Small and mid-size factories want one general-purpose robot for spraying water-based coatings, arc welding and loading machine tools. Today they use people for this work, in mist, spatter and coolant drips. They need a six-axis industrial robot arm that stands on the workshop floor and serves two or three machines around it.

The control cabinet exists. It has six 220 V servo amplifiers for motors up to 2 kW and a 24 V supply. The tools exist too and fix the tool face. If power fails, the load must stay up. If the controller fails, the three main axes must still be stopped mechanically. Users must be able to grease the arm without lifting it off the floor.

We are a machine builder with turning, milling, grinding, sheet-metal, welding and paint shops. Foundries, forges, extruders, moulders, gear cutters, printing bureaus, electronics assemblers and drive catalogues are all within reach.

| Item | Target or limit |
|---|---|
| Volume | 300 a year |
| Payload | 10 kg, centred up to 100 mm ahead of the tool face and 50 mm off its axis |
| Reach, first axis to wrist centre | 1.5 m |
| Speed | first three axes 120°/s, reached in 0.4 s; last three 200°/s |
| Working range | base ±150°, forearm roll ±160°, tool tilt ±100° |
| Repeatability | ±0.1 mm |
| Mass with floor mount | at most 230 kg, for a 250 kg workshop crane |
| Fixing area on the floor | at most 650 mm square |
| Protection | IP54 |
| Tool face | ISO 9409-1-50-4-M6 |
| Works cost without cabinet | at most €12,000 |

**Design reasoning**

## What the stretched arm asks

The worst static case is the arm level, with full load. I split the reach into 195 mm from J1 to the shoulder (J2), 600 mm to the elbow (J3), and 730 mm of forearm set 140 mm above J3. That gives 195 + 600 + √(140² + 730²) = 1,538 mm to the wrist centre. The tool face is 122 mm further on.

With estimated link masses, J2 holds (18×0.30 + 17×0.60 + 11×1.05 + 4×1.37 + 10×1.46) × 9.81 ≈ 463 N m. A load centred 100 mm ahead of the face and 50 mm off its axis adds 11, so J2 needs 474 N m. J3 needs about 186. Full speed in 0.3 s asks an estimated 640 N m of J1, 900 of J2 and 280 of J3.

At the wrist, J4 and J5 each hold up to (10×0.228 + 4×0.06) × 9.81 ≈ 25 N m. J6 holds 10×9.81×0.05 = 4.9 N m.

## Where the weight goes

| Choice | Taken | Alternative | Why it loses |
|---|---|---|---|
| J3 drive | at the elbow | at the shoulder, with a linkage | moving 7.3 kg inward saves only 7.3×9.81×0.6 = 43 N m, and adds rods and joints |
| J5 and J6 motors | in the wrist fork | in the elbow, with nested shafts | saves about 11 N m at J2, but fills the forearm where the leads run |
| J1 cables | through a hollow joint | looped round the base | ±165° at 200 mm radius needs 1.15 m of slack, hanging in spray |
| J1 to J3 reducers | cycloidal | planetary, 3 arcmin play | on J1 that play is 1.4 mm at 1,660 mm |
| Links beyond J2 | aluminium | ductile iron | an iron forearm tube alone adds 3 kg and 27 N m; J2 has 21 to spare |
| Large links | sand castings | die castings | 300 a year do not carry the dies within the cost aim |

The lower arm stands on one side of shoulder and elbow. It bolts straight to the two reducers, whose own bearings carry it, so no second bearing or outer cheek is needed.

## Six drives from catalogues

All motors run at 3,000 rpm and have a brake and an absolute encoder.

| Axis | Motor | Ratio | Rated / peak, N m | Speed |
|---|---|---|---|---|
| J1 | 1.5 kW | 94/26 × 32.54 = 118 | 440 / 1,225 | 150°/s |
| J2 | 2 kW | 125 | 495 / 1,237 | 144°/s |
| J3 | 750 W | 126 | 240 / 612 | 142°/s |
| J4 | 200 W | 48/30 × 50 = 80 | 35 / 98 | 225°/s |
| J5 | 200 W | 80 | 34 / 74 | 225°/s |
| J6 | 100 W | 50 | 11 / 33 | 360°/s |

The J2 motor could give 6.37×125×0.8 = 637 N m; the reducer sets the limit. J4 to J6 use strain-wave reducers behind toothed belts, so the motors can lie beside their axes. J6 also needs a mitre pair to turn the corner at the wrist.

The J1 reducer's bearings carry the whole arm. At J4 the forearm's moment reaches an estimated 490 N m, so a 6818 bearing, 44 mm ahead of the reducer's own, takes about half: 245/0.044 = 5.6 kN. It slides in its seat, so the reducer alone locates the forearm. The tube, 96 by 84 mm, sees 490 N m / 35,900 mm³ = 14 MPa.

## Stopping a runaway

- **J1:** a rib under the turret meets a polyurethane bush on a 24 mm steel pin. Peak torque gives 1,225/0.148 = 8.3 kN, which acts 28 mm up the pin: 171 MPa. The pin is soft, so that it bends in a runaway, at an estimated 30 kN, and is then changed.
- **J2 and J3:** a steel block on the reducer's case runs in a groove of the lower arm between two pads. Peak torque and weight give (1,237 + 474)/0.076 = 22.5 kN at J2 and (612 + 186)/0.0585 = 13.6 kN at J3. A runaway at full speed ends at an estimated 35 and 19 kN.
- **J5:** a screw end runs in a groove, with 74/0.05 = 1.5 kN on it at peak torque.
- **J4 and J6** turn a full circle or more and have software limits only.

## Pieces, materials and processes

| Pieces | Material | Process and what it asks of the shape |
|---|---|---|
| Base, turret | ductile iron | sand cast, milled; stiff, and their weight sits low |
| Lower arm, elbow, tube, fork, tilt housing | A356 | sand cast, machined; 1° draft, 3 mm stock on the main cut faces |
| Covers, lid | A356 | sand cast with walls of 3.5 to 6 mm; rims faced |
| Stand | S235 | laser-cut plates welded to four hollow legs |
| Motor plates, connector plate, lead bracket, stand cover | S235 | laser-cut; the motor plates have slots for belt tension |
| J1 gears | 16MnCr5 | hobbed, case-hardened, bores ground |
| Shafts, trunnion, tool flange, sleeve, stops | C45 | turned or milled |
| J4 ring, J6 carrier | 6061-T6 | machined from stock |
| Pads; cable guide; lead holder and stand gasket | TPU; acetal; NBR | sawn; turned; laser-cut |

Both hubs of the lower arm are milled in one set-up, which keeps J2 and J3 parallel. Under the shoulder barrel the turret's side walls grow from 7 to 16 mm, because J2's whole torque passes there.

## Leads through two turning joints

Twelve motor leads and an earth lead rise through a 44 mm sleeve in J1. Robot cable takes 360° of twist a metre, so ±165° needs 458 mm; the clamps leave at least 460. That is 2 mm to spare, so the length must be measured on each arm. Nine leads go on in a 28 mm conduit along the lower arm. Five pass J4 through a 21 mm guide and lie in a loose coil in the tube, with 580 mm for a need of 500. Four of them part at connectors in the elbow and the earth lead is unscrewed there, so the forearm comes off without the harness.

Power and signals reach the base through connectors of different sizes, which cannot be swapped. A battery board beside them keeps the encoders' turn counts.

## A floor mount that leaves room for a grease gun

J1's grease inlet is under the base. Bolted straight to the floor, the arm would have to be lifted for greasing. The stand holds it 160 mm up, with 138 mm clear between the plates and a 220 mm hole under the inlet. The 580 mm foot puts its anchors on a 490 mm square, outside the 420 mm base, where a wrench reaches them.

The base is hollow below, and the sleeve leads from there to the J1 motor. So a 236 mm cover with a rubber gasket closes the stand's hole, with at least (236 − 220)/2 = 8 mm of overlap all round. Four M5 screws in blind threads hold it, and it comes off for greasing. The legs stand 240 mm apart, so that it slides out flat between them.

Spray can enter J1's well through the 1 mm gap under the turret. Drained downward, it would fill the closed base. Two 8 mm holes therefore lead it out at the base's sides, through ribs that join the well to the outer wall. Their lower edge lies 2 mm below the well's floor.

## Building and servicing it

1. Weld the stand. Join turret, J1 reducer, base and sleeve, and set them on it with liquid gasket and eight M12.
2. Fit the J1 motor, J2 drive and lower arm.
3. Build elbow and wrist on the bench. Bolt on the elbow, the tube, then the wrist.
4. Pull in the harness, close the covers, set the zeros with a gauge key, and grease. The stand's cover goes on last.

The J4 belt is reached through the elbow's lid, the J5 and J6 belts under the wrist's side covers.

## Check against the brief

| Target | Verdict |
|---|---|
| 10 kg payload | to be tested; on estimated masses J2 holds 474 of 495 N m, J3 186 of 240, J4 25 of 35, J5 25 of 34, J6 4.9 of 11 |
| Reach 1.5 m | met: 1,538 mm |
| Speeds | met: at least 142°/s for 120 and 225°/s for 200; the time to reach them is to be tested |
| Ranges | met: ±165°, ±180°, ±115° for ±150°, ±160°, ±100° |
| ±0.1 mm | to be tested |
| 230 kg | met by estimate: 158 + 46 = 204 kg |
| 650 mm square | met: 580 mm; the plugs stand out behind, above the floor |
| IP54 | to be tested: the stand's cover closes the base with at least 8 mm of overlap, and J1's well drains to the outside. Before release the arm must pass a dust and splash test |
| Weld spatter | not shown: the conduit's open loops are plastic, and need a spatter-proof sleeve that isn't in the model yet |
| Load held without power | brakes on all six motors; to be tested. J2's must hold 474/125 = 3.8 N m, and the motor orders must still state brake torques |
| Mechanical stops, J1 to J3 | fitted; runaway to be tested |
| Greasing in place | to be tested; the stand's cover comes off for J1's inlet, the J1 cover for the outlet |
| Tool face | met: four M6 on a 50 mm circle, 63 mm outside, 31.5 mm bore |
| Existing cabinet | amplifiers met: six 220 V motors of at most 2 kW; its 24 V supply must be checked for the brakes' 3.1 A |
| 300 a year, €12,000 | not costed: castings and bought parts must be quoted and shop hours added up; sand patterns, catalogue drives and one pad for both J2 and J3 serve it |

The bolts between base and stand alone keep the arm from falling, so all eight holes get their M12, two at each corner. Four bolts could leave a front corner with none.

Weak spots that stay open:

- J2 has only 4 % of rated torque in hand, on estimated masses. The links must be weighed; if they come out heavier, J2 needs a larger reducer.
- Play between the J1 gears is 0.2/(70.5×32.54)×1,660 = 0.14 mm at the tool face, so fine work should approach from one side. If the ±0.1 mm test fails on it, the gears must be cut with less play.
- The fillet behind the shoulder barrel may see 150 MPa at peak torque, an estimate still to be tested. The iron's grade isn't set yet, and must be chosen for that stress in fatigue.
- The wrist's collar screws need a ball-end bit, held 8° off their axes.
- Tilting J5 turns J6 slightly, which the controller must correct.
- The J1 motor's room drains through two open 6.6 mm holes into the hollow above J1's well. Dust from the 1 mm gap can rise through them, so the dust test must show whether they need plugs.

design.py (build123d, millimetres) builds the pieces and their assembly, and ends with product, the parts list, where each made piece names the folder of its shop programs. Part 1 of 5:

FILE: design.py
"""Six-axis industrial arm, 10 kg at 1.5 m, on its steel stand.

J1 to J3 run on cycloidal reducers, J4 to J6 on strain-wave reducers behind toothed belts.
The arm reaches toward -y, J2 and J3 lie along x, and the lower arm stands on the -x side.
"""
import math
from functools import cache
from typing import NamedTuple

from build123d import *


# ---------------------------------------------------------------- axes
STAND_H = 160                            # floor to the mounting face
SHOULDER_OUT, SHOULDER_UP = 195, 360     # J1 to J2
ARM_L = 600                              # J2 to J3
FOREARM_UP, FOREARM_L = 140, 730         # J3 to J4, and on to the wrist centre
LEAN, DROOP, TILT = 3, 18, 12
J1_RANGE, J2_RANGE, J3_RANGE = (-165, 165), (-70, 95), (-90, 70)   # from the arm upright and the forearm square to it
J4_RANGE, J5_RANGE, J6_RANGE = (-180, 180), (-115, 115), (-360, 360)
OVERTRAVEL = 2                           # degrees from a software limit to its stop
NOTCH_W, NOTCH_L, NOTCH_DEEP = 4, 5, 2   # at an axis's zero, a gauge key drops into the notches on both sides of its seam

# ---------------------------------------------------------------- foundry and screws
DRAFT, STOCK, COVER_STOCK, COVER_WALL = 1, 3, 2, 4
FINISH = 0.4                             # left in a bore for the boring head
EDGE_BREAK = 0.4                         # on cut edges that a hand meets; along cast outlines it is cut but not drawn
DIAMOND_FLANK, DIAMOND_UNDER = 30, 0.01  # a diamond pin's relief, and its g6 head
PITCH = {3: 0.5, 4: 0.7, 5: 0.8, 6: 1, 8: 1.25, 10: 1.5, 12: 1.75, 32: 1.5}
CLEAR = {3: 3.4, 4: 4.5, 5: 5.5, 6: 6.6, 8: 9, 10: 11, 12: 13.5}
SUNK = {4: 9, 5: 11.2}                   # ISO 10642 heads
HEAD = {3: (5.5, 2.5), 4: (7, 3), 5: (8.5, 4), 6: (10, 5), 8: (13, 6), 10: (16, 8), 12: (18, 10)}   # ISO 4762: head, key
WASHER = {5: (5.3, 10, 1), 8: (8.4, 16, 1.6), 10: (10.5, 20, 2)}   # ISO 7089
SEAL_WASHER, PLUG_D, PLUG_PITCH = (6.7, 10, 1), 8, 1   # bonded seal for M6; DIN 906 grease plug
PLAY, TIGHT, SEAL_TIGHT = 0.04, 0.01, 0.3   # off every pilot's diameter; of a bearing or a pin, and of a lip seal, in its seat
CORD, GROOVE_W, GROOVE_H = 2, 2.7, 1.6   # O-rings are squeezed by a fifth

# ---------------------------------------------------------------- stand
STAND_TOP, STAND_TOP_T, STAND_HOLE = 420, 12, 220
STAND_FOOT, STAND_FOOT_T, ANCHOR_AT, ANCHOR_HOLE = 580, 10, 245, 18
ANCHOR_D, ANCHOR_PROUD, ANCHOR_NUT, ANCHOR_WASHER = 16, 26, (24, 13), (30, 3)   # M16 floor anchors
LEG, LEG_WALL, LEG_AT = 80, 4, 160              # the stand's cover slides out between the legs
LEG_H = STAND_H - STAND_TOP_T - STAND_FOOT_T
STAND_COVER, STAND_COVER_T, STAND_COVER_CORNER, STAND_COVER_SCREW, STAND_GASKET_T = 236, 3, 70, 90, 2   # closes the stand's hole from below

# ---------------------------------------------------------------- base; z from the mounting face
PLATE, PLATE_T, PLATE_CORNER, BASE_PARTING = 420, 20, 68, 14
BOLT_FAR, BOLT_NEAR, BOLT_SEAT, BOLT_SEAT_W = 175, 134, 18, 34
DATUM_L, DATUM_H, DATUM_DEEP = 100, 10, 4        # milled edges that set the base square, at the front and on the near side
DRUM_R, DRUM_WALL, DRUM_TOP = 180, 8, 129
WELL_R, WELL_FLOOR, WELL_UNDER = 128, 50, 35     # the well that takes the J1 reducer
DRAIN_D, DRAIN_Z, DRAIN_RIB = 8, 52, 20          # its drains, which lead out at the sides
BOX_HALF, BOX_REAR, BOX_TOP, BOX_WALL = 100, 276, 124, 7
WINDOW_W, WINDOW_H, WINDOW_Z = 160, 76, 69       # behind the connector plate
PANEL_W, PANEL_H, PANEL_T = 188, 100, 5
SOCKET_X, SOCKET_L, SOCKET_W, SOCKET_SCREWS = (-54, -6), (65, 52), 35, (32, 18)   # cut-outs of a 10B housing for power and a 6B for signals
BOARD_X, BOARD_W, BOARD_H, BOARD_T, BOARD_SCREWS, BOARD_GAP = 48, 56, 68, 1.6, (48, 60), 7
CELL_AT, CELL_PEGS = (-12, 19), (10.4, 27.4)      # the cell holder's plus pin, and its fixing holes from there
MARK_W, MARK_H, MARK_PROUD = 36, 9, 4            # zero-mark lugs
EARTH_Y, TURRET_EARTHS, ELBOW_EARTH, FORK_EARTH = 59, ((66, 52), (-64, 54)), (48, 190), (-20, 222, 27)   # earth screws, one for each end of a lead
EARTH_D, EARTH_LEAD = 4, (-6, 14)                # the earth lead, and its place in the J1 sleeve
LUG_T, LUG_L, LUG_RISE, LOCK_WASHER = 1, 18, 5.5, (5.3, 10, 0.6)   # their ring terminals and DIN 6798 washers

# ---------------------------------------------------------------- J1 drive
J1_OUT, J1_CASE = 54, 112                        # faces of the reducer's carrier and case
SKIRT_RIM = DRUM_TOP + 1
J1_FLANGE_D, J1_FLANGE_T, J1_PILOT, J1_PILOT_H, J1_CASE_PCD = 222, 22, 182, 10, 208
J1_OUT_D, J1_OUT_PCD, J1_HOLLOW = 150, 118, 53
GEAR_MODULE, PINION_TEETH, WHEEL_TEETH, BACKLASH = 1.5, 26, 94, 0.1
J1_MOTOR_Y = GEAR_MODULE * (PINION_TEETH + WHEEL_TEETH) / 2
J1_MOTOR_Z, WHEEL_Z, WHEEL_T, WHEEL_BORE, WHEEL_PCD = 186, 136, 15, 62, 73
PINION_Z, PINION_T, PINION_L, PINION_HUB = 133, 21, 49, 32
SLEEVE_D, SLEEVE_BORE, SLEEVE_FLANGE, SLEEVE_PCD, SLEEVE_TOP = 50, 44, 84, 70, 188
SLEEVE_Z = WELL_UNDER + 2
BUSH_BORE, BUSH_L, BUSH_LIP = 38, 10, 2          # edge bushes in both mouths of the sleeve
LOOM_DOWN, LOOM_ARCH, CLAMP_T, CLAMP_SCREWS = (62, 0), 346, 8, [(88.5, -12), (88.5, 12)]   # the leads arch over to their clamp on the turret
BASE_CLAMP_Y, BASE_CLAMP, BASE_CLAMP_SCREWS, BASE_CLAMP_GRIP, LEAD_ROWS, LEAD_PITCH = 100, (94, 14, 36), 80, 30, (9, 18), 9
J1_GREASE, J1_GREASE_RING = (-J1_OUT_PCD / 2, 0), 10   # the inlet, through base and carrier
BUFFER_AT, BUFFER_D, BUFFER_H, STOP_RIB = 148, 44, 38, 18
STOP_PIN_D, STOP_PIN_DEEP, STOP_PIN_HEAD, STOP_BOSS = 24, 40, (32, 3), 46

# ---------------------------------------------------------------- turret
SKIRT_TOP, SKIRT_EDGE, HUB_R, GEAR_ROOF, FLOOR_Z = 197, 14, 121, 170, 182
NECK_R, NECK_FLARE = 162, 216
TURRET_HALF, TURRET_FRONT, TURRET_REAR, TURRET_TOP, TURRET_WALL = 100, -122, 153, 278, 7
BARREL_R, LOBE_AT, LOBE_R, LOBE_BLEND = 91, (61, -78), 30, 25
BARREL_IN, BARREL_OUT = -109, 120                # end faces toward the lower arm and toward the cover
HAUNCH_T, HAUNCH_REAR = 16, -85                  # the side walls are thicker where they carry the barrel
J2_COVER_CONE, J2_COVER_END, J2_COVER_STEP = 178, 224, 22
J1_COVER_HALF, J1_COVER_FRONT, J1_COVER_REAR, J1_COVER_KNEE, J1_COVER_TOP, J1_COVER_STEP = 97, -50, 149, 337, 370, 32
J1_COVER_SCREW_Y, COVER_FOOT, SLOT_W = 64, 12, 13
HATCH_HALF, HATCH_Y = 84, (J1_COVER_FRONT + 14, TURRET_REAR - TURRET_WALL)   # under the J1 cover
GLAND_Y, GLAND_Z, GLAND_THREAD, CONDUIT_D = 25, 238, 32, 28
J2_MOTOR_X, J2_MOTOR_TURN = 5, -52               # its plugs lie in the lobe
J3_MOTOR_X, J3_MOTOR_TURN, J3_FLOOR = 0, 51, -36

# ---------------------------------------------------------------- lower arm; z along it from J2
ARM_FACE, ARM_WEB, ARM_RIM, ARM_OUTER, ARM_WALL = -110, -113, -150, -208, 7
ARM_WAIST, ARM_LEDGE, ARM_RIB, ARM_CREST = 59, 5, 43, 32   # half widths of the slab, and of the rib at its root and its crest
CREST_R2, CREST_R3 = 78, 70
ARM_SEAT, POCKET_R2, POCKET_R3 = -153, 65, 57    # bolt pockets
MOUTH_2, MOUTH_3, MOUTH_R = 140, 462, 26         # where the conduit enters and leaves
SADDLE_Z, SADDLE_X, SADDLE_SCREWS = (88, 508), -160, 46

# ---------------------------------------------------------------- elbow; origin on J3, y and z along and across the forearm
ELBOW_R, ELBOW_OUT, J3_COVER_CONE, J3_COVER_END, J3_COVER_STEP = 80, 130, 166, 180, 11
REGISTER_D, REGISTER_H, REGISTER_BORE = 149, 20, 134   # inside the J3 cover; the jaws hold it while the reducer's seat is cut
HEAD_HALF, HEAD_LOW, HEAD_TOP, HEAD_FRONT, HEAD_REAR, HEAD_EDGE = 68, 76, 218, -135, 120, 11
WEB_HALF, WEB_FRONT, WEB_KNEE, ELBOW_WALL = 55, -100, 28, 6
PAD_Y, PAD_L, PAD_W, PAD_H = (-88, 48), 80, 16, 10
PORT_Y, PORT_Z, PORT_D, PORT_X = 62, 150, 74, -80
LID_T = 15
RING_D, RING_FRONT, NOSE_PLUG_Y = 132, -162, -107

# ---------------------------------------------------------------- J4 drive
J4_OUT, J4_CASE, J4_WALL = -120, -74, -56
J4_BEARING, J4_BEARING_Y = (90, 115, 13), HEAD_FRONT + 1   # 6818, in the mouth of the nose
J4_CASE_D, J4_CASE_T, J4_CASE_PCD, J4_PILOT, J4_OUT_D, J4_OUT_PCD = 110, 18, 100, 70, 85, 72
J4_SHAFT, J4_HOLLOW, J4_BELT_Y, J4_PLATE_Y, J4_CENTRES = 35, 27, -45, -26, 53.3   # belt 225-3M
GUIDE_D, GUIDE_BORE, GUIDE_END = 25, 21, -32
BELT_PITCH, BELT_W, BELT_T, SMALL_TEETH, LARGE_TEETH = 3, 9, 1.2, 30, 48
PULLEY_W, PULLEY_HUB_END, PULLEY_SCREW, GROOVE_D, GROOVE_DEEP = 10, 11, 8.5, 2, 1.2
MOTOR_PLATE_T, TENSION = 4, 3                    # slots give the belts this much travel
BRACKET_Y, BRACKET_T, BRACKET_W, BRACKET_BOSS, BRACKET_SCREWS = 25, 3, 42, 8, [(-12, 58), (12, 58)]   # the wrist leads' bracket, from the J4 axis
JOINER_AT, JOINER_L, JOINER_BACK, JOINER_NUT, JOINER_D = 9, 30, 9, 2.5, (13, 11)   # its power and encoder connectors, which pass the guide one by one
EARTH_BUSH_AT, EARTH_BUSH_D = 27, 11
BUNDLE, COIL_R, COIL_TURNS = 3, 27, 2            # the wrist leads lie in a loose coil in the tube

# ---------------------------------------------------------------- forearm tube
TUBE_D, TUBE_BORE, TUBE_FLANGE_T, TUBE_PCD, TUBE_SPIGOT, SPIGOT_H = 96, 84, 15, 110, 92, 4
COLLAR_D, COLLAR_T, TUBE_SCREWS, TUBE_SUNK = 120, 12, 12, 6
RING_HOLE, COLLAR_HOLE = 7, 5.8                  # ISO 273 coarse, for M6 and M5
HOLDER_T, HOLDER_GAP, WRIST_LEAD = 3, 2.4, 5     # a rubber disc in the collar grips the wrist leads

# ---------------------------------------------------------------- wrist; origin at the wrist centre, +y toward the elbow
CHEEK_R, FORK_HALF, FORK_H, SLOT_HALF, SLOT_END, FORK_REAR, COLLAR_Y = 60, 76, 47, 43.5, 110, 230, 250
SIDE_SHELF, SIDE_TOP, SIDE_KNEE, SIDE_WALL = 90, 103, 154, 3.5
RIDGE_R, RIDGE_HALF, RIDGE_STEP = 43, 30, 10
TILT_R, TILT_HALF, TILT_TOP, TILT_TOP_HALF, TILT_FOOT, TILT_FOOT_HALF = 59, 42, 62, 46, -60, 48
J5_MOTOR_Y, J5_MOTOR_X, J5_BELT_X = 148.5, 64, 85.5     # belt 387-3M
J6_MOTOR_Y, J6_MOTOR_X, J6_BELT_X = 201, -49, -66.5     # belt 492-3M
J5_OUT, J5_CASE, J5_CASE_T, J5_CASE_D, J5_CASE_PCD, J5_PILOT, J5_OUT_D, J5_OUT_PCD = 32, 58, 9, 93, 83, 72, 52, 30
TRUNNION_D, TRUNNION_SPIGOT, TRUNNION_PCD, TRUNNION_END = 60, 42, 51, -60
J5_BEARING, J5_BEARING_X, SHAFT_BEARING = (60, 78, 10), -47, (10, 22, 6)    # 6812 and 6900
SLIDE, FLOAT, END_PLAY = 0.02, 0.5, 0.05   # outer rings slide in their seats: the reducers alone locate forearm and tilt housing
J5_STOP_R, J5_STOP_D, J5_STOP_X, J5_STOP_DEEP, J5_PAD_D, J5_DOWEL_PCD = 50, 8, -60, 8, 12, 42
MITRE_TEETH, MITRE_BACK, MITRE_FACE = 20, 30, 7
CARRIER_T, TOWER_D, TOWER_BEARING = 12, 40, -58
J6_CASE = TILT_FOOT - CARRIER_T
J6_CASE_D, J6_CASE_T, J6_CASE_PCD, J6_PILOT, NOSE_D, NOSE_END, J6_OUT, J6_OUT_PCD = 82, 8, 74, 48, 66, -107, -100, 22
FLANGE_D, FLANGE_FACE, FLANGE_PCD, FLANGE_BORE, FLANGE_HUB = 63, -122, 50, 31.5, 40   # ISO 9409-1-50-4-M6


class Motor(NamedTuple):
    """A braked servo motor with an absolute encoder."""
    frame: int
    length: int
    flange: int
    pilot: int
    pcd: int
    screw: int
    shaft: int
    reach: int


class Cycloid(NamedTuple):
    """A solid two-stage cycloidal reducer; x as fitted."""
    outer: int
    case_pcd: int
    case_screw: int
    pilot: int
    seat: int
    rear: int
    out_d: int
    out_pcd: int
    out_screw: int
    stop_at: int     # the middle of its stop block, in degrees
    pad_at: int      # from there to the middle of a pad that touches it


class Diamond(NamedTuple):
    """A diamond locating pin: its head, and the shank that is pressed in."""
    head: int
    high: int
    land: float
    shank: int
    deep: int


CARRIER_PIN = Diamond(8, 10, 1.6, 6, 9)              # DIN 6321 C, at J1 to J3
J5_PIN = Diamond(6, 7, 1, 5, 5)
J1_MOTOR = Motor(100, 166, 10, 95, 115, 8, 19, 45)
J2_MOTOR = Motor(100, 190, 10, 95, 115, 8, 19, 45)
J3_MOTOR = Motor(80, 164, 8, 70, 90, 6, 19, 35)
WRIST_MOTOR = Motor(60, 110, 7, 50, 70, 4, 11, 27)   # J4 and J5
J6_MOTOR = Motor(40, 100, 5, 30, 46, 3, 8, 23)
J2_REDUCER = Cycloid(170, 158, 6, 143, -80, -48, 128, 100, 10, 270, 48)
J3_REDUCER = Cycloid(133, 123, 5, 110, -82, -52, 94, 68, 8, 90, 55)
CYCLOID_FLANGE, CYCLOID_OUT, INPUT_D, INPUT_SEAL = -100, -113, 32, (32, 47, 7)
KEY_W, KEY_PROUD = 6, 2.5                            # DIN 6885 on a 19 shaft
KEYS = {8: (3, 1.2), 10: (3, 1.2), 11: (4, 1.5), 35: (4, 1.5)}   # the wrist's shafts: width of the key, and how far it stands out
KEY_L, KEY_ROOM = 10, 0.2
CASE_SCREWS, J2_CHAMBER, J2_VENT_X = 16, 80, -30     # the vent stands over the middle of the grease chamber
CASE_STEP = 360 / CASE_SCREWS
J3_VENT_AT = 270 + CASE_STEP / 2                     # degrees; the vent passes between two of the case's holes
STOP_W, STOP_H, STOP_SEAT, STOP_IN, STOP_FLOOR = 17, 39, 27, 3, -140   # stop blocks of J2 and J3, and their grooves
STOP_PAD, STOP_PAD_H, STOP_PAD_SCREW = (42, 14, 5), 32, 14             # the pads in the grooves' ends

X, Y, Z, ORIGIN = Vector(1, 0, 0), Vector(0, 1, 0), Vector(0, 0, 1), Vector(0, 0, 0)
FOOT = (Align.CENTER, Align.CENTER, Align.MIN)
SHOULDER = Vector(0, -SHOULDER_OUT, SHOULDER_UP)
J4_AXIS = Vector(0, 0, FOREARM_UP)


# ================================================================ features
class Holes(NamedTuple):
    """Round features, entered at the points "at" from the side "out": drill, tap, ream, sink (a counterbore) or bore."""
    name: str
    kind: str
    at: list
    out: Vector
    d: float
    depth: float
    lead: float = 0         # lead-in chamfer
    through: bool = False
    over: float = 0         # metal that stands above the mouth
    cored: float = 0        # diameter that is there already
    fine: float = 0         # pitch of a fine thread


class Flat(NamedTuple):
    """A milled face or pocket floor: all inside the outline is taken away up to "high" above the plane."""
    name: str
    kind: str
    plane: Plane
    outline: Sketch
    high: float
    cutter: float = 20


def facing(out, at):
    """The plane through a point that looks along an axis; its x is the piece's x, or y where it looks along x."""
    return Plane(at, x_dir=Y if abs(out.X) > 0.5 else X, z_dir=out)


def ring(centre, axis, pcd, count, start=0):
    """Points on a pitch circle, counted about the positive axis."""
    plane = facing(Vector(abs(axis.X), abs(axis.Y), abs(axis.Z)), centre)
    return [plane.from_local_coords(polar(pcd / 2, start + 360 * k / count)) for k in range(count)]


def polar(radius, angle):
    return radius * math.cos(math.radians(angle)), radius * math.sin(math.radians(angle))


def spun(profile, plane=Plane.XY):
    """A body of revolution about the plane's normal, from corners (r, z) or (r, z, radius)."""
    with BuildPart(mode=Mode.PRIVATE) as body:
        with BuildSketch(Plane(plane.origin, x_dir=plane.x_dir, z_dir=-plane.y_dir)):
            add(outline(profile))
        revolve(axis=Axis(plane.origin, plane.z_dir))
    return body.part


def outline(corners):
    """A flat face from corners (u, v) or (u, v, radius)."""
    face = Face(Wire.make_polygon([c[:2] for c in corners]))
    for u, v, radius in (c for c in corners if len(c) == 3):
        face = face.fillet_2d(radius, [min(face.vertices(), key=lambda p: math.hypot(p.X - u, p.Y - v))])
    return face if face.normal_at().Z > 0 else -face


def panel(width, height, corner=0, at=(0, 0)):
    """A rectangle with round corners."""
    return outline([(at[0] + i * width / 2, at[1] + j * height / 2, corner)[:3 if corner else 2] for i, j in ((-1, -1), (1, -1), (1, 1), (-1, 1))])


def disc(radius, at=(0, 0)):
    return Face(Wire.make_circle(radius, Plane((*at, 0))))


def slot(start, end, width):
    """An oblong hole between two centres."""
    a, b = Vector(*start), Vector(*end)
    way = (b - a).normalized() * width / 2
    side = Z.cross(way)
    return Face(Wire([Edge.make_line(a - side, b - side), Edge.make_three_point_arc(b - side, b + way, b + side),
                      Edge.make_line(b + side, a + side), Edge.make_three_point_arc(a + side, a - way, a - side)]))


def drafted(face, plane, below, above, draft=DRAFT):
    """A face drawn out to both sides of a parting plane, with draft."""
    with BuildPart(mode=Mode.PRIVATE) as body:
        if above:
            extrude(plane * face, amount=above, taper=draft)
        if below:
            extrude(-(plane * face), amount=below, taper=draft)
    return body.part


def skinned(*faces):
    """A body with straight sides through faces of the same build."""
    return Solid.make_loft([f.outer_wire() for f in faces], ruled=True)


def blend(builder, radius, where=lambda p: True):
    """Fillets the sharp inside edges of a casting whose middles lie "where"."""
    body, sides, hollow = builder.part.solids()[0], {}, []
    for face in body.faces():
        for edge in face.edges():
            sides.setdefault(edge, []).append(face)
    for edge, faces in sides.items():
        middle = edge.position_at(0.5)
        if len(faces) == 2 and edge.length > 0.5 and where(middle):
            a, b = (face.normal_at(middle) for face in faces)
            hollow += [edge] * (a.dot(b) < 0.96 and body.is_inside(middle + (a - b).normalized() * 0.3))
    fillet(hollow, radius)


def thread_pitch(holes):
    return holes.fine or PITCH.get(holes.d, 0)


def drilled_depth(holes):
    """How far the drill's full diameter goes ahead of a tap or reamer."""
    return holes.depth + (0 if holes.through else 3 * thread_pitch(holes) if holes.kind == "tap" else 0.55)


def drill_size(holes):
    return {"tap": round(holes.d - thread_pitch(holes), 2), "ream": holes.d - 0.2}.get(holes.kind, holes.d)


def machine(cuts):
    """Takes the machined features out of the piece that is being built."""
    for cut in cuts:
        if isinstance(cut, Flat):
            extrude(cut.plane * cut.outline, amount=cut.high, mode=Mode.SUBTRACT)
            continue
        r, core = cut.d / 2, drill_size(cut) / 2
        mouth = [(r + cut.lead, cut.over), (r + cut.lead, 0), (r, -cut.lead)][not cut.over:] if cut.lead else [(r, cut.over)]
        blind = cut.kind in ("tap", "ream") and not cut.through
        floor = [(core, -cut.depth), (core, -drilled_depth(cut)), (0, -drilled_depth(cut) - 0.6 * core)] if blind else [(0, -cut.depth)]
        if cut.depth:
            tool = spun([(0, cut.over), *mouth, (r, -cut.depth), *floor])
        else:   # only a face, round what is cored
            tool = spun([(cut.cored / 2, cut.over), (r, cut.over), (r, 0), (cut.cored / 2, 0)])
        add([facing(cut.out, p) * tool for p in cut.at], mode=Mode.SUBTRACT)


def threads(cuts):
    """The tapped holes among the features."""
    return [{"male": False, "d": c.d, "pitch": thread_pitch(c), "from": list(p), "to": list(p - c.out * c.depth)}
            for c in cuts if isinstance(c, Holes) and c.kind == "tap" for p in c.at]


def spots(cuts, name):
    return next(c.at for c in cuts if c.name == name)


# ================================================================ castings, as poured
@cache
def base_outside():
    top, foot = DRUM_TOP + STOCK, PLATE_T
    parting = Plane.XY.offset(BASE_PARTING)
    with BuildPart() as base:
        add(drafted(panel(PLATE, PLATE, PLATE_CORNER), parting, BASE_PARTING + STOCK, PLATE_T - BASE_PARTING, 2))
        fillet(base.edges().group_by(Axis.Z)[-1], 5)
        add(spun([(0, foot - 2), (DRUM_R + 16, foot - 2), (DRUM_R + 16, foot), (DRUM_R + 1.5, foot, 12), (DRUM_R - 0.5, top), (0, top)]))
        with BuildPart() as box:   # connector box
            extrude(parting * panel(2 * BOX_HALF + 2, 180, 8, (0, BOX_REAR + STOCK + 2 - 90)), amount=BOX_TOP - BASE_PARTING, taper=DRAFT)
            fillet(box.edges().group_by(Axis.Z)[-1], 5)
        rib = outline([(-DRUM_R + 2, DRUM_TOP - MARK_H), (-DRUM_R + 2, top), (-DRUM_R - MARK_PROUD, top), (-DRUM_R - MARK_PROUD, DRUM_TOP - MARK_H)])
        extrude(Plane.YZ * rib, amount=MARK_W / 2, both=True)   # zero-mark lug
        add(spun([(0, J1_OUT + 2 * STOCK), (J1_OUT_D / 2 + 10, J1_OUT + 2 * STOCK), (J1_OUT_D / 2 + 12, WELL_FLOOR, 4), (WELL_R - 2, WELL_FLOOR, 8),
                  (WELL_R, top + 1), (0, top + 1)]), mode=Mode.SUBTRACT)
    return base.part


@cache
def base_inside():
    wall, roof = DRUM_R - DRUM_WALL, DRUM_TOP - 11
    with BuildPart() as room:
        add(spun([(0, -STOCK), (wall + 1, -STOCK), (wall - 1, roof, 8), (WELL_R + DRUM_WALL, roof, 6), (WELL_R + DRUM_WALL - 2, WELL_UNDER + 4, 12),
                  (J1_OUT_D / 2 + 8, WELL_UNDER + 4, 6), (J1_OUT_D / 2, WELL_UNDER), (0, WELL_UNDER)]))
        with BuildPart() as box:
            with Locations((0, BOX_REAR - 12 - 62, (BOX_TOP + PLATE_T) / 2)):
                Box(2 * (BOX_HALF - BOX_WALL), 124, BOX_TOP - PLATE_T - 2 * BOX_WALL + 2)
            fillet(box.edges(), 6)
        extrude(facing(Y, (0, BOX_REAR - 14, WINDOW_Z)) * panel(WINDOW_W, WINDOW_H, 8), amount=24)
        boss = panel(STOP_BOSS, 2 * (STOP_PIN_DEEP + 7), 16, (0, DRUM_TOP))   # round the stop pin, from wall to wall
        extrude(Plane.XZ.offset(WELL_R) * boss, amount=DRUM_R - WELL_R, mode=Mode.SUBTRACT)
        rib = panel(DRAIN_RIB, 2 * (DRUM_TOP - DRAIN_Z + 10), 6, (0, DRUM_TOP))   # round each of the well's drains, from wall to wall
        for side in (-1, 1):
            extrude(Plane.YZ.offset(side * WELL_R) * rib, amount=side * (DRUM_R - WELL_R), mode=Mode.SUBTRACT)
    return room.part


def lobed(inset):
    """The J2 motor housing seen along its axis: a circle with a lobe for the plugs."""
    tip, gap = Vector(*LOBE_AT), math.hypot(*LOBE_AT)
    far, near = BARREL_R + LOBE_BLEND, LOBE_R + LOBE_BLEND
    blend = (tip.normalized() * far).rotate(Axis.Z, -math.degrees(math.acos((far ** 2 + gap ** 2 - near ** 2) / (2 * far * gap))))
    r, small = BARREL_R - inset, LOBE_R - inset
    a, b = blend.normalized() * r, tip + (blend - tip).normalized() * small
    hollow = blend + ((a + b) / 2 - blend).normalized() * (LOBE_BLEND + inset)
    return Face(Wire([Edge.make_three_point_arc((r, 0), (0, r), a), Edge.make_three_point_arc(a, hollow, b),
                      Edge.make_three_point_arc(b, tip + Vector(*polar(small, -45)), tip + X * small), Edge.make_line(tip + X * small, (r, 0))]))


def neck(inset):
    """The flared neck under the shoulder barrel."""
    with BuildPart() as body:
        with BuildSketch(Plane.XZ):
            with BuildLine():
                low, high = (NECK_R - inset, SKIRT_TOP - 4 + 0.7 * inset), (NECK_FLARE - inset, TURRET_TOP + 18)
                ThreePointArc(low, (NECK_R + 13 - inset, SKIRT_TOP + 50), high)
                Polyline(high, (0, high[1]), (0, low[1]), low)
            make_face()
        revolve(axis=Axis.Z)
        with Locations((0, -SHOULDER_OUT + BARREL_R - 100 - 6 - inset, TURRET_TOP)):
            Box(2 * (TURRET_HALF - inset), 200, 200, mode=Mode.INTERSECT)
    return body.part


@cache
def turret_outside():
    axis, low = facing(X, SHOULDER), SKIRT_RIM - STOCK
    with BuildPart() as turret:
        add(spun([(0, J1_CASE - STOCK), (HUB_R, J1_CASE - STOCK), (HUB_R, low), (DRUM_R - 0.5, low), (DRUM_R - 0.5, SKIRT_TOP, SKIRT_EDGE), (0, SKIRT_TOP + 9)]))
        with BuildPart() as box:   # the J1 motor's box
            side = outline([(TURRET_FRONT, SKIRT_TOP - 12), (TURRET_REAR + 1, SKIRT_TOP - 12), (TURRET_REAR + 1, TURRET_TOP + STOCK + 2),
                            (J1_COVER_FRONT - 6, TURRET_TOP + STOCK + 2), (J1_COVER_FRONT - 14, TURRET_TOP - 2), (TURRET_FRONT, TURRET_TOP - 2)])
            add(drafted(side, Plane.YZ, TURRET_HALF, TURRET_HALF))
            fillet([e for e in box.edges() if e.center().Y > TURRET_REAR - 3 and abs(e.center().X) > TURRET_HALF - 1], 10)
        add(neck(0))
        add(drafted(lobed(-2), axis, STOCK - BARREL_IN, BARREL_OUT + STOCK))
        extrude(facing(-X, (-TURRET_HALF + 1, GLAND_Y, GLAND_Z)) * disc(28), amount=4 + STOCK, taper=10)   # conduit boss
        lug = outline([(-DRUM_R + 2, low), (-DRUM_R + 2, SKIRT_RIM + MARK_H), (-DRUM_R - MARK_PROUD, SKIRT_RIM + MARK_H), (-DRUM_R - MARK_PROUD, low)])
        add(drafted(lug, Plane.YZ, MARK_W / 2, MARK_W / 2))   # zero-mark lug
        blend(turret, 10, lambda p: p.Z > GLAND_Z and p.Y < -150)
        blend(turret, 4, lambda p: p.Z > TURRET_TOP - 5)
        blend(turret, 3, lambda p: FLOOR_Z < p.Z < GLAND_Z + 1)
    return turret.part


def reducer_room(size, axis, motor_x, chamber):
    """The cored seat of a cycloidal reducer and the grease chamber behind it."""
    mouth, pilot = size.outer / 2 + 1 - STOCK, size.pilot / 2 - STOCK
    return spun([(0, BARREL_IN - STOCK), (mouth, BARREL_IN - STOCK), (mouth, size.seat - STOCK), (pilot, size.seat - STOCK), (pilot, size.rear + 5, 3),
                 (chamber, size.rear + 5, 3), (chamber, motor_x - 22, 6), (0, motor_x - 22)], axis)


@cache
def turret_rooms():
    """The motor rooms, the hollow of the skirt with the gear chamber, and the J2 reducer's seat."""
    axis, low, inner, haunch = facing(X, SHOULDER), J1_CASE - STOCK, TURRET_HALF - TURRET_WALL, TURRET_HALF - HAUNCH_T
    with BuildPart() as motors:
        front, rear = HATCH_Y
        with Locations((0, (rear + TURRET_FRONT) / 2, (FLOOR_Z + TURRET_TOP - 10) / 2)):
            Box(2 * inner, rear - TURRET_FRONT, TURRET_TOP - 10 - FLOOR_Z)
        fillet(motors.edges().filter_by(Axis.Z).group_by(Axis.Y)[-1], 6)
        add(neck(TURRET_WALL))
        extrude(axis.offset(-haunch) * lobed(TURRET_WALL - 1), amount=haunch + BARREL_OUT - 16)
        for side in (-1, 1):   # the haunches run out into the side walls at the hatch
            plan = [(haunch, -NECK_FLARE), (haunch, HAUNCH_REAR), (inner, front), (BARREL_OUT, front), (BARREL_OUT, -NECK_FLARE)]
            extrude(Plane.XY.offset(FLOOR_Z) * outline([(side * x, y) for x, y in plan]), amount=SHOULDER_UP - FLOOR_Z, mode=Mode.SUBTRACT)
        end_wall = BARREL_IN + TURRET_WALL + 2
        extrude(axis.offset(end_wall) * lobed(16), amount=BARREL_OUT + STOCK - end_wall)   # the cover's opening also cores out the lobe's far end
        extrude(axis.offset(J2_MOTOR_X + STOCK) * disc(BARREL_R + 1), amount=-130, mode=Mode.SUBTRACT)   # round the J2 reducer
        extrude(Plane.XY.offset(TURRET_TOP - 12) * panel(2 * HATCH_HALF, rear - front, 8, (0, (front + rear) / 2)), amount=18)
        for at, way in J1_COVER_SCREWS:   # bosses under the cover's screws
            extrude(Plane.XY.offset(TURRET_TOP - 18) * slot(at, (at[0] + 12 * way[0], at[1] + 12 * way[1]), 13), amount=8, mode=Mode.SUBTRACT)
        pad = panel(J1_MOTOR.frame + 4, J1_MOTOR.frame + 12, 6, (0, J1_MOTOR_Y + 4))
        extrude(Plane.XY.offset(FLOOR_Z) * pad, amount=J1_MOTOR_Z + STOCK - FLOOR_Z, mode=Mode.SUBTRACT)
    with BuildPart() as skirt:
        wall, roof = DRUM_R - TURRET_WALL, SKIRT_TOP - TURRET_WALL
        add(spun([(HUB_R, SKIRT_RIM - STOCK), (wall, SKIRT_RIM - STOCK), (wall, roof, 9), (88, roof + 3), (88, J1_CASE + 26, 6), (HUB_R, J1_CASE + 22, 4)]))
        extrude(Plane.XY.offset(SKIRT_RIM - STOCK) * panel(MARK_W - 4, 2 * MARK_PROUD, 3, (0, 1 - wall)), amount=STOCK + MARK_H - 3)   # the zero-mark lug is cored from behind
        extrude(Plane.XY.offset(FLOOR_Z - 8) * panel(2 * TURRET_HALF + 2, TURRET_REAR + 130, 12, (0, (TURRET_REAR - 130) / 2)), amount=30, mode=Mode.SUBTRACT)   # the box's floor
        extrude(Plane.XY.offset(J1_CASE + 2) * panel(66, 54, 14, (0, J1_MOTOR_Y + 4)), amount=70, mode=Mode.SUBTRACT)   # round the pinion
        extrude(Plane.XY.offset(SKIRT_RIM + 16) * panel(STOP_RIB, 70, 0, (0, BUFFER_AT)), amount=70, mode=Mode.SUBTRACT)   # the stop rib
        add(spun([(0, low), (J1_PILOT / 2 - STOCK, low), (J1_PILOT / 2 - STOCK, J1_CASE + 9), (78, J1_CASE + 16, 4), (78, GEAR_ROOF, 8), (0, GEAR_ROOF)]))
        add(spun([(0, PINION_Z - 11), (25, PINION_Z - 11, 4), (25, GEAR_ROOF + 2, 4), (0, GEAR_ROOF + 2)], Plane((0, J1_MOTOR_Y, 0))))   # the pinion's pocket
        with Locations(*ring(Vector(0, J1_MOTOR_Y, GEAR_ROOF - 6), Z, J1_MOTOR.pcd, 4, 45)[2:]):   # bosses keep the motor's screws out of the grease
            Cone(8, 10, 14, align=FOOT, mode=Mode.SUBTRACT)
    return motors.part, skirt.part, reducer_room(J2_REDUCER, axis, J2_MOTOR_X, J2_CHAMBER)


def arm_outline(x, lower, upper, waist):
    """The lower arm seen along J2: two round ends and a waist."""
    a, b = Vector(*polar(lower, 16)), Vector(*polar(upper, -14)) + Y * ARM_L
    through = [a, Vector(waist + 0.2 * (lower - waist), 140), Vector(waist, 320), Vector(waist + 0.12 * (upper - waist), 470), b]
    side = Edge.make_spline(through, [Vector(*polar(1, 106)), Vector(*polar(1, 76))])
    top = Edge.make_three_point_arc(b, (0, ARM_L + upper), (-b.X, b.Y))
    bottom = Edge.make_three_point_arc((-a.X, a.Y), (0, -lower), a)
    other = Edge.make_spline([Vector(-p.X, p.Y) for p in through[::-1]], [Vector(*polar(1, -76)), Vector(*polar(1, -106))])
    return Plane.YZ.offset(x) * Face(Wire([side, top, other, bottom]))


@cache
def arm_outside():
    with BuildPart() as arm:
        add(skinned(arm_outline(ARM_WEB, BARREL_R + 1, ELBOW_R + 1, ARM_WAIST + 1), arm_outline(ARM_RIM, BARREL_R, ELBOW_R, ARM_WAIST)))
        with BuildPart() as crest:
            add(skinned(arm_outline(ARM_RIM, BARREL_R - ARM_LEDGE, ELBOW_R - ARM_LEDGE + 1, ARM_RIB), arm_outline(ARM_OUTER, CREST_R2, CREST_R3, ARM_CREST)))
            fillet(crest.faces().sort_by(Axis.X)[0].edges(), 5)
        for z, r in ((0, BARREL_R), (ARM_L, ELBOW_R)):   # hub pads
            extrude(facing(X, (ARM_WEB, 0, z)) * disc(r), amount=ARM_FACE - ARM_WEB + STOCK, taper=5)
        blend(arm, 3, lambda p: p.X < ARM_RIM + 1)
    return arm.part


def teardrop(centre, radius, tip, small):
    """A circle drawn out to a smaller one along v."""
    way = math.copysign(1, tip - centre)
    slope = math.degrees(math.asin((radius - small) / abs(tip - centre)))
    (u, v), (p, q) = polar(radius, slope), polar(small, slope)
    a, b = (way * u, centre + way * v), (way * p, tip + way * q)
    return Face(Wire([Edge.make_line(a, b), Edge.make_three_point_arc(b, (0, tip + way * small), (-b[0], b[1])),
                      Edge.make_line((-b[0], b[1]), (-a[0], a[1])), Edge.make_three_point_arc((-a[0], a[1]), (0, centre - way * radius), a)]))


def arm_pockets():
    return teardrop(0, POCKET_R2, MOUTH_2, MOUTH_R), teardrop(ARM_L, POCKET_R3, MOUTH_3, MOUTH_R)


@cache
def arm_inside():
    """The bolt pockets and the tunnel for the conduit between them."""
    wide, narrow, floor, roof = ARM_WAIST - ARM_WALL - 1, ARM_CREST - ARM_WALL + 1, ARM_WEB - ARM_WALL, ARM_OUTER + ARM_WALL
    with BuildPart() as room:
        for pocket in arm_pockets():
            extrude(Plane.YZ.offset(ARM_SEAT - 2) * pocket, amount=ARM_OUTER - ARM_SEAT + 2)
        fillet(room.edges().group_by(Axis.X)[-1], 4)
        half = [(floor, wide, 6), (ARM_RIM + ARM_WALL, wide, 6), (ARM_RIM + ARM_WALL, ARM_RIB - ARM_WALL + 1, 6), (roof, narrow, 6)]
        extrude(Plane.XY.offset(SADDLE_Z[0] + 16) * outline([*half, *((c[0], -c[1], *c[2:]) for c in half[::-1])]), amount=SADDLE_Z[1] - SADDLE_Z[0] - 32)
        for z in SADDLE_Z:   # beds of the conduit saddles
            extrude(facing(-X, (ARM_SEAT, 0, z)) * panel(110, 18), amount=ARM_SEAT - SADDLE_X + 2, mode=Mode.SUBTRACT)
    return room.part


def head_section(inset, chamfer_by):
    """The elbow box seen along J4."""
    x, low, top = HEAD_HALF - inset, HEAD_LOW + inset, HEAD_TOP - inset
    half = [(x - chamfer_by, low), (x, low + chamfer_by), (x, top - chamfer_by), (x - chamfer_by, top)]
    return [(0, low - 1), *half, (0, top + 1), *((-u, v) for u, v in half[::-1])]


def web_outline(inset):
    """The web between the J3 barrel and the box: tangent to the barrel at the front and underneath."""
    r = ELBOW_R - inset
    return outline([(WEB_FRONT + inset, HEAD_LOW + 20), (WEB_FRONT + inset, HEAD_LOW - 2), polar(r - 0.5, 198), polar(r - 0.5, -42),
                    (HEAD_REAR - 2 - inset, WEB_KNEE + inset / 3, 12), (HEAD_REAR - 2 - inset, HEAD_LOW + 20)])


@cache
def elbow_outside():
    nose = facing(Y, J4_AXIS)
    with BuildPart() as elbow:
        with BuildPart() as box:
            extrude(Plane.XZ.offset(-HEAD_REAR - 10) * outline(head_section(0, HEAD_EDGE)), amount=HEAD_REAR - HEAD_FRONT + 20)
            add(spun([(0, HEAD_FRONT - 6), (RING_D / 2 - 1.5, HEAD_FRONT - 6), (RING_D / 2 - 1.5, HEAD_FRONT + 1), (104, HEAD_FRONT + 52), (104, HEAD_REAR + 10), (0, HEAD_REAR + 10)], nose), mode=Mode.INTERSECT)
            ends = panel(HEAD_REAR - HEAD_FRONT + 2 * STOCK + 2, 200, 0, ((HEAD_REAR + HEAD_FRONT) / 2, FOREARM_UP))
            add(drafted(ends, Plane.YZ, 70, 70), mode=Mode.INTERSECT)
        add(drafted(web_outline(0), Plane.YZ, WEB_HALF, WEB_HALF))
        add(spun([(0, BARREL_IN - STOCK), (ELBOW_R, BARREL_IN - STOCK), (ELBOW_R + 2, 0), (ELBOW_R - 0.4, ELBOW_OUT + STOCK),
                  (REGISTER_D / 2 + 2, ELBOW_OUT + REGISTER_H), (0, ELBOW_OUT + REGISTER_H)], Plane.YZ))
        for y in PAD_Y:   # pads for a valve or wire feeder
            add(drafted(panel(PAD_W, 2 * PAD_H + 2 * COVER_STOCK + 2, 2, (y, HEAD_TOP)), Plane.YZ, PAD_L / 2, PAD_L / 2))
        with BuildPart() as port:   # conduit boss
            extrude(facing(-X, (-HEAD_HALF + 2, PORT_Y, PORT_Z)) * disc(PORT_D / 2), amount=-PORT_X - HEAD_HALF + 2 + COVER_STOCK, taper=8)
            fillet(port.edges().sort_by(Axis.X)[0], 5)
        blend(elbow, 6, lambda p: p.Z < HEAD_LOW - 6)
        blend(elbow, 3, lambda p: p.Z > PORT_Z - 1)
    return elbow.part


@cache
def elbow_rooms():
    """The motor rooms with the J4 reducer's bore, and the J3 reducer's seat."""
    half, nose = WEB_HALF - ELBOW_WALL, facing(Y, J4_AXIS)
    with BuildPart() as room:
        extrude(Plane.XZ.offset(-J4_WALL) * outline(head_section(ELBOW_WALL, 8)), amount=J4_WALL - HEAD_REAR + 14)
        extrude(Plane.XZ.offset(14 - HEAD_REAR) * outline(head_section(ELBOW_WALL + 1, 17)), amount=-14 - STOCK - 2)
        with BuildPart() as web:
            extrude(Plane.YZ.offset(J3_FLOOR) * web_outline(ELBOW_WALL + 1), amount=half - J3_FLOOR)
            extrude(Plane.YZ.offset(1 - half) * (web_outline(ELBOW_WALL + 1) - disc(66)), amount=half - 37)   # beside the J3 reducer's seat
            extrude(Plane.YZ.offset(-half) * panel(165, 26, 4, (24, HEAD_LOW + 13)), amount=2 * half)
            extrude(Plane.XZ.offset(-J4_WALL) * panel(120, 120, 0, (0, FOREARM_UP - 8)), amount=62, mode=Mode.SUBTRACT)
        add(spun([(0, J3_FLOOR), (ELBOW_R - ELBOW_WALL + 1, J3_FLOOR, 4), (ELBOW_R - ELBOW_WALL, ELBOW_OUT - 18, 4), (REGISTER_BORE / 2, ELBOW_OUT - 14),
                  (REGISTER_BORE / 2, ELBOW_OUT + REGISTER_H), (0, ELBOW_OUT + REGISTER_H)], Plane.YZ))
        add(spun([(0, -37), (54, -37), (53, J3_MOTOR_X + STOCK), (0, J3_MOTOR_X + STOCK)], Plane.YZ), mode=Mode.SUBTRACT)   # the J3 motor's pedestal
        for x in (-38, 38):   # pillars of the J4 motor plate
            extrude(facing(Y, (x, J4_WALL, 111)) * panel(14, 30, 5), amount=J4_PLATE_Y - J4_WALL + COVER_STOCK, mode=Mode.SUBTRACT)
        boss = panel(BRACKET_W - 2, 28, 5, (0, FOREARM_UP + BRACKET_SCREWS[0][1] + 7))   # of the lead bracket
        extrude(Plane.XZ.offset(-BRACKET_Y) * boss, amount=BRACKET_BOSS, mode=Mode.SUBTRACT)
        bore = J4_CASE_D / 2 + 1 - STOCK
        add(spun([(0, HEAD_FRONT - STOCK - 2), (bore, HEAD_FRONT - STOCK - 2), (bore, J4_CASE - STOCK), (J4_PILOT / 2 - STOCK, J4_CASE - STOCK), (J4_PILOT / 2 - STOCK, J4_WALL + 1), (0, J4_WALL + 1)], nose))
    return room.part, reducer_room(J3_REDUCER, Plane.YZ, J3_MOTOR_X, 36)


def keyhole(radius, half, rear, blend=14, corner=0):
    """The wrist seen along J5: a round head and a parallel shank."""
    y = math.sqrt(radius ** 2 - half ** 2)
    face = Face(Wire([Edge.make_three_point_arc((y, half), (-radius, 0), (y, -half)), *Wire.make_polygon([(y, -half), (rear, -half), (rear, half), (y, half)], close=False).edges()]))
    face = face.fillet_2d(blend, [v for v in face.vertices() if v.X < rear - 1])
    return face.fillet_2d(corner, [v for v in face.vertices() if v.X > rear - 1]) if corner else face


@cache
def fork_outside():
    wide = FORK_HALF + STOCK
    with BuildPart() as fork:
        extrude(Plane.YZ * keyhole(CHEEK_R, FORK_H, FORK_REAR + 14), amount=wide + 2, both=True)
        gap, nose = SLOT_HALF, -CHEEK_R - 6
        half = [(gap, nose), (wide, nose), (wide, FORK_REAR - 2), (COLLAR_D / 2 - 14, FORK_REAR + 12)]
        plan = outline([*half, *((-u, v) for u, v in half[::-1]), (-gap, SLOT_END, 8), (gap, SLOT_END, 8)])
        add(drafted(plan, Plane.XY, CHEEK_R + 2, CHEEK_R + 2), mode=Mode.INTERSECT)
        add(spun([(0, FORK_REAR - 44), (FORK_H - 2, FORK_REAR - 44), (COLLAR_D / 2, FORK_REAR + 2, 30), (COLLAR_D / 2, COLLAR_Y + STOCK), (0, COLLAR_Y + STOCK + 2)], facing(Y, ORIGIN)))
        blend(fork, 5)
    return fork.part


@cache
def fork_inside():
    """The motor room, the windows that the motors pass, and the way for the cables."""
    with BuildPart() as room:
        with Locations(((J5_MOTOR_X + J6_MOTOR_X) / 2, (SLOT_END + FORK_REAR) / 2 + 1, 0)):
            Box(J5_MOTOR_X - J6_MOTOR_X - 16, FORK_REAR - SLOT_END - 10, 2 * FORK_H - 12)
        with Locations((-24, J5_MOTOR_Y, 0)):
            Box(52, WRIST_MOTOR.frame + 4, 2 * FORK_H - 14)
        for motor, y, side in ((WRIST_MOTOR, J5_MOTOR_Y, 1), (J6_MOTOR, J6_MOTOR_Y, -1)):
            size = motor.frame + 4
            extrude(Plane.YZ * panel(size, size, 3, (y, 0)), amount=side * (FORK_HALF + STOCK))
            extrude(Plane.YZ * panel(motor.frame / 2, 20, 3, (y, side * (size / 2 - 2))), amount=side * (FORK_HALF + STOCK))
        extrude(facing(Y, (0, FORK_REAR - 6, 0)) * disc(TUBE_BORE / 2 - 2), amount=COLLAR_Y - FORK_REAR + 12)
        extrude(Plane.YZ.offset(-FORK_HALF - STOCK) * disc(J5_BEARING[1] / 2 - 6), amount=2 * (FORK_HALF + STOCK))
        extrude(facing(-Y, FORK_EARTH) * panel(14, 24, 4, (0, 7)), amount=10, mode=Mode.SUBTRACT)   # boss of the earth screw
    return room.part


@cache
def tilt_outside():
    with BuildPart() as housing:
        extrude(Plane.YZ * disc(TILT_R), amount=TILT_HALF + 5, both=True)
        blocks = outline([(-TILT_FOOT_HALF, TILT_FOOT - 5), (TILT_FOOT_HALF, TILT_FOOT - 5), (TILT_FOOT_HALF, 0), (TILT_TOP_HALF + 2, 20), (TILT_TOP_HALF, TILT_TOP, 4),
                          (0, TILT_TOP + 1), (-TILT_TOP_HALF, TILT_TOP, 4), (-TILT_TOP_HALF - 2, 20), (-TILT_FOOT_HALF, 0)])
        extrude(Plane.YZ * blocks, amount=TILT_HALF + 5, both=True)
        add(drafted(panel(2 * (TILT_HALF + STOCK), 160, 0, (0, TILT_FOOT - STOCK + 80)), Plane.XZ, TILT_R + 1, TILT_R + 1), mode=Mode.INTERSECT)
    return housing.part


@cache
def tilt_inside():
    with BuildPart() as room:
        mouth = TRUNNION_SPIGOT / 2 - STOCK
        add(spun([(0, -TILT_HALF - STOCK), (mouth, -TILT_HALF - STOCK), (mouth, -27), (TILT_R - 11, -27, 8), (TILT_R - 11, J5_OUT - 10, 8), (0, J5_OUT - 10)], Plane.YZ))
        extrude(Plane.XY.offset(TILT_FOOT - STOCK) * disc(TOWER_D / 2 - STOCK), amount=40)
    return room.part


def pot(shape, plane, knee, top, step, screws):
    """A deep cover as poured, and the room in it: shape(inset) is its outline; screws are (place, way out) and stand in slots."""
    lean, wall = knee * math.tan(math.radians(DRAFT + 0.2)), COVER_WALL
    slope = math.atan2(step, top - knee)
    inner_knee, inner_top = knee - wall * math.tan(slope / 2), step + wall * math.tan(math.pi / 4 - slope / 2)
    with BuildPart() as room:
        add(skinned(plane.offset(-COVER_STOCK) * shape(wall), plane.offset(inner_knee) * shape(lean + wall), plane.offset(top - wall) * shape(lean + inner_top)))
        fillet(room.faces().sort_by(Axis(plane.origin, plane.z_dir))[-1].edges(), 2)
        for at, way in screws:
            rib = slot(at, (at[0] + 20 * way[0], at[1] + 20 * way[1]), SLOT_W + 2 * wall)
            extrude(plane.offset(-COVER_STOCK) * rib, amount=top + COVER_STOCK, taper=-1.2, mode=Mode.SUBTRACT)
    with BuildPart() as cover:
        add(skinned(plane.offset(-COVER_STOCK) * shape(0), plane.offset(knee) * shape(lean), plane.offset(top) * shape(lean + step)))
        fillet(cover.faces().sort_by(Axis(plane.origin, plane.z_dir))[-1].edges(), 3)
        for at, way in screws:
            extrude(plane.offset(COVER_FOOT + COVER_STOCK) * slot(at, (at[0] + 20 * way[0], at[1] + 20 * way[1]), SLOT_W), amount=top, taper=-1.2, mode=Mode.SUBTRACT)
    return cover.part, room.part


J1_COVER_PLANE, J2_COVER_PLANE, J3_COVER_PLANE = Plane.XY.offset(TURRET_TOP), facing(X, SHOULDER + X * BARREL_OUT), Plane.YZ.offset(ELBOW_OUT)
J1_COVER_SCREWS = [((s * (J1_COVER_HALF - 6), J1_COVER_SCREW_Y), (s, 0)) for s in (-1, 1)] + [((-40, J1_COVER_FRONT + 6), (0, -1))]
J2_COVER_SCREWS = [(polar(BARREL_R - 8, a), polar(1, a)) for a in (180, 68, -2)]
J3_COVER_SCREWS = [(polar(ELBOW_R - 8, a), polar(1, a)) for a in (186, 96, 6, 276)]


@cache
def j1_cover_casting():
    middle = (0, (J1_COVER_FRONT + J1_COVER_REAR) / 2)
    shape = lambda inset: panel(2 * (J1_COVER_HALF - inset), J1_COVER_REAR - J1_COVER_FRONT - 2 * inset, max(8 - inset, 4), middle)
    return pot(shape, J1_COVER_PLANE, J1_COVER_KNEE - TURRET_TOP, J1_COVER_TOP - TURRET_TOP, J1_COVER_STEP, J1_COVER_SCREWS)


@cache
def j2_cover_casting():
    return pot(lobed, J2_COVER_PLANE, J2_COVER_CONE - BARREL_OUT, J2_COVER_END - BARREL_OUT, J2_COVER_STEP, J2_COVER_SCREWS)

@cache
def j3_cover_casting():
    return pot(lambda inset: disc(ELBOW_R - inset), J3_COVER_PLANE, J3_COVER_CONE - ELBOW_OUT, J3_COVER_END - ELBOW_OUT, J3_COVER_STEP, J3_COVER_SCREWS)


LID_SCREWS = [(x * (HEAD_HALF - 11), (HEAD_LOW + HEAD_TOP) / 2 + z * ((HEAD_TOP - HEAD_LOW) / 2 - 11)) for x in (-1, 1) for z in (-1, 1)]


@cache
def lid_casting():
    rear = Plane.XZ.offset(-HEAD_REAR)
    with BuildPart() as lid:
        add(skinned(rear.offset(COVER_STOCK) * outline(head_section(0, HEAD_EDGE)), rear.offset(5 - LID_T) * outline(head_section(0.4, HEAD_EDGE)),
                    rear.offset(-LID_T) * outline(head_section(5, HEAD_EDGE - 2))))
    with BuildPart() as room:
        add(skinned(rear.offset(COVER_STOCK) * outline(head_section(6, 20)), rear.offset(COVER_WALL - LID_T) * outline(head_section(8, 20))))
        fillet(room.faces().sort_by(Axis.Y)[-1].edges(), 3)
    return lid.part, room.part


SIDE_SCREWS = [(7 - CHEEK_R, 0), *((y, z * (FORK_H - 7)) for y in (SLOT_END - 14, FORK_REAR - 11) for z in (-1, 1))]


def side_body(inset):
    """The wrist's side cover, or with an inset the room in it: a shelf, a ridge over the belt, and a ramp at the rear."""
    at, rear = Plane.YZ.offset, FORK_REAR - 2 - inset
    shelf, top = SIDE_SHELF - inset, SIDE_TOP - inset
    with BuildPart() as body:
        add(skinned(*(at(x) * keyhole(CHEEK_R - i, FORK_H - i, rear, 14 + i, 4) for x, i in
                      ((FORK_HALF - COVER_STOCK, inset), (shelf - 6, inset + 0.4), (shelf - 2, inset + 2.2), (shelf, inset + 6)))))
        add(skinned(*(at(x) * keyhole(RIDGE_R - i, RIDGE_HALF - i, rear - 8, 14 + i) for x, i in
                      ((shelf, 0.6 * inset), (top - 2, 0.6 * inset + RIDGE_STEP - 4), (top, 0.4 * inset + RIDGE_STEP)))))
        ramp = outline([(top, SIDE_KNEE), (top + 5, SIDE_KNEE), (top + 5, FORK_REAR + 5), (FORK_HALF + 5 - inset, FORK_REAR + 5), (FORK_HALF + 5 - inset, FORK_REAR - 2)])
        extrude(ramp, amount=CHEEK_R, both=True, mode=Mode.SUBTRACT)
    return body.part


@cache
def side_cover_casting():
    with BuildPart() as room:
        add(side_body(SIDE_WALL))
        for at in SIDE_SCREWS:
            extrude(Plane.YZ.offset(FORK_HALF - COVER_STOCK) * disc(7, at), amount=20, taper=-2, mode=Mode.SUBTRACT)
    return side_body(0), room.part


# ================================================================ machined castings
def corners(x, y):
    return [(i * x, j * y) for i in (-1, 1) for j in (-1, 1)]


def on(plane, places):
    return [plane.from_local_coords(p) for p in places]


def faced(name, out, at, width, height, high=STOCK + 4):
    return Flat(name, "face", facing(out, at), panel(width, height), high)


def gate_flat(out, at, away, along, high):
    """A shallow flat where the foundry's gate is milled off"""
    plane = facing(out, Vector(at) + away * 10.2)
    return Flat("gate", "pocket", plane, slot(*(tuple(plane.to_local_coords(plane.origin + along * s))[:2] for s in (-24, 24)), 20.4), high)


def datum_edge(away):
    """A flat in the lower half of the base plate's edge."""
    middle, along = away * (PLATE / 2 - DATUM_DEEP + 10.2), Z.cross(away) * (DATUM_L / 2 - 5)
    plane = facing(-Z, Z * DATUM_H)
    return Flat("datum edge", "pocket", plane, slot(*(tuple(plane.to_local_coords(middle + along * s))[:2] for s in (-1, 1)), 20.4), DATUM_H)


def zero_notch(out, centre, away, radius, length=NOTCH_L):
    """One half of a zero mark: a notch in the rim of a joint's face"""
    plane = Plane(centre - out * length, x_dir=away, z_dir=out)
    return Flat("zero notch", "pocket", plane, slot((radius - NOTCH_DEEP + NOTCH_W / 2, 0), (radius + NOTCH_W, 0), NOTCH_W), length, 3)


BASE_BOLTS = corners(BOLT_FAR, BOLT_NEAR) + corners(BOLT_NEAR, BOLT_FAR)
PANEL_PLANE = facing(Y, (0, BOX_REAR, WINDOW_Z))
PANEL_SCREWS = corners(PANEL_W / 2 - 10, PANEL_H / 2 - 6)
J1_DOWEL = ring(Z * J1_OUT, Z, J1_OUT_PCD, 1, 0)
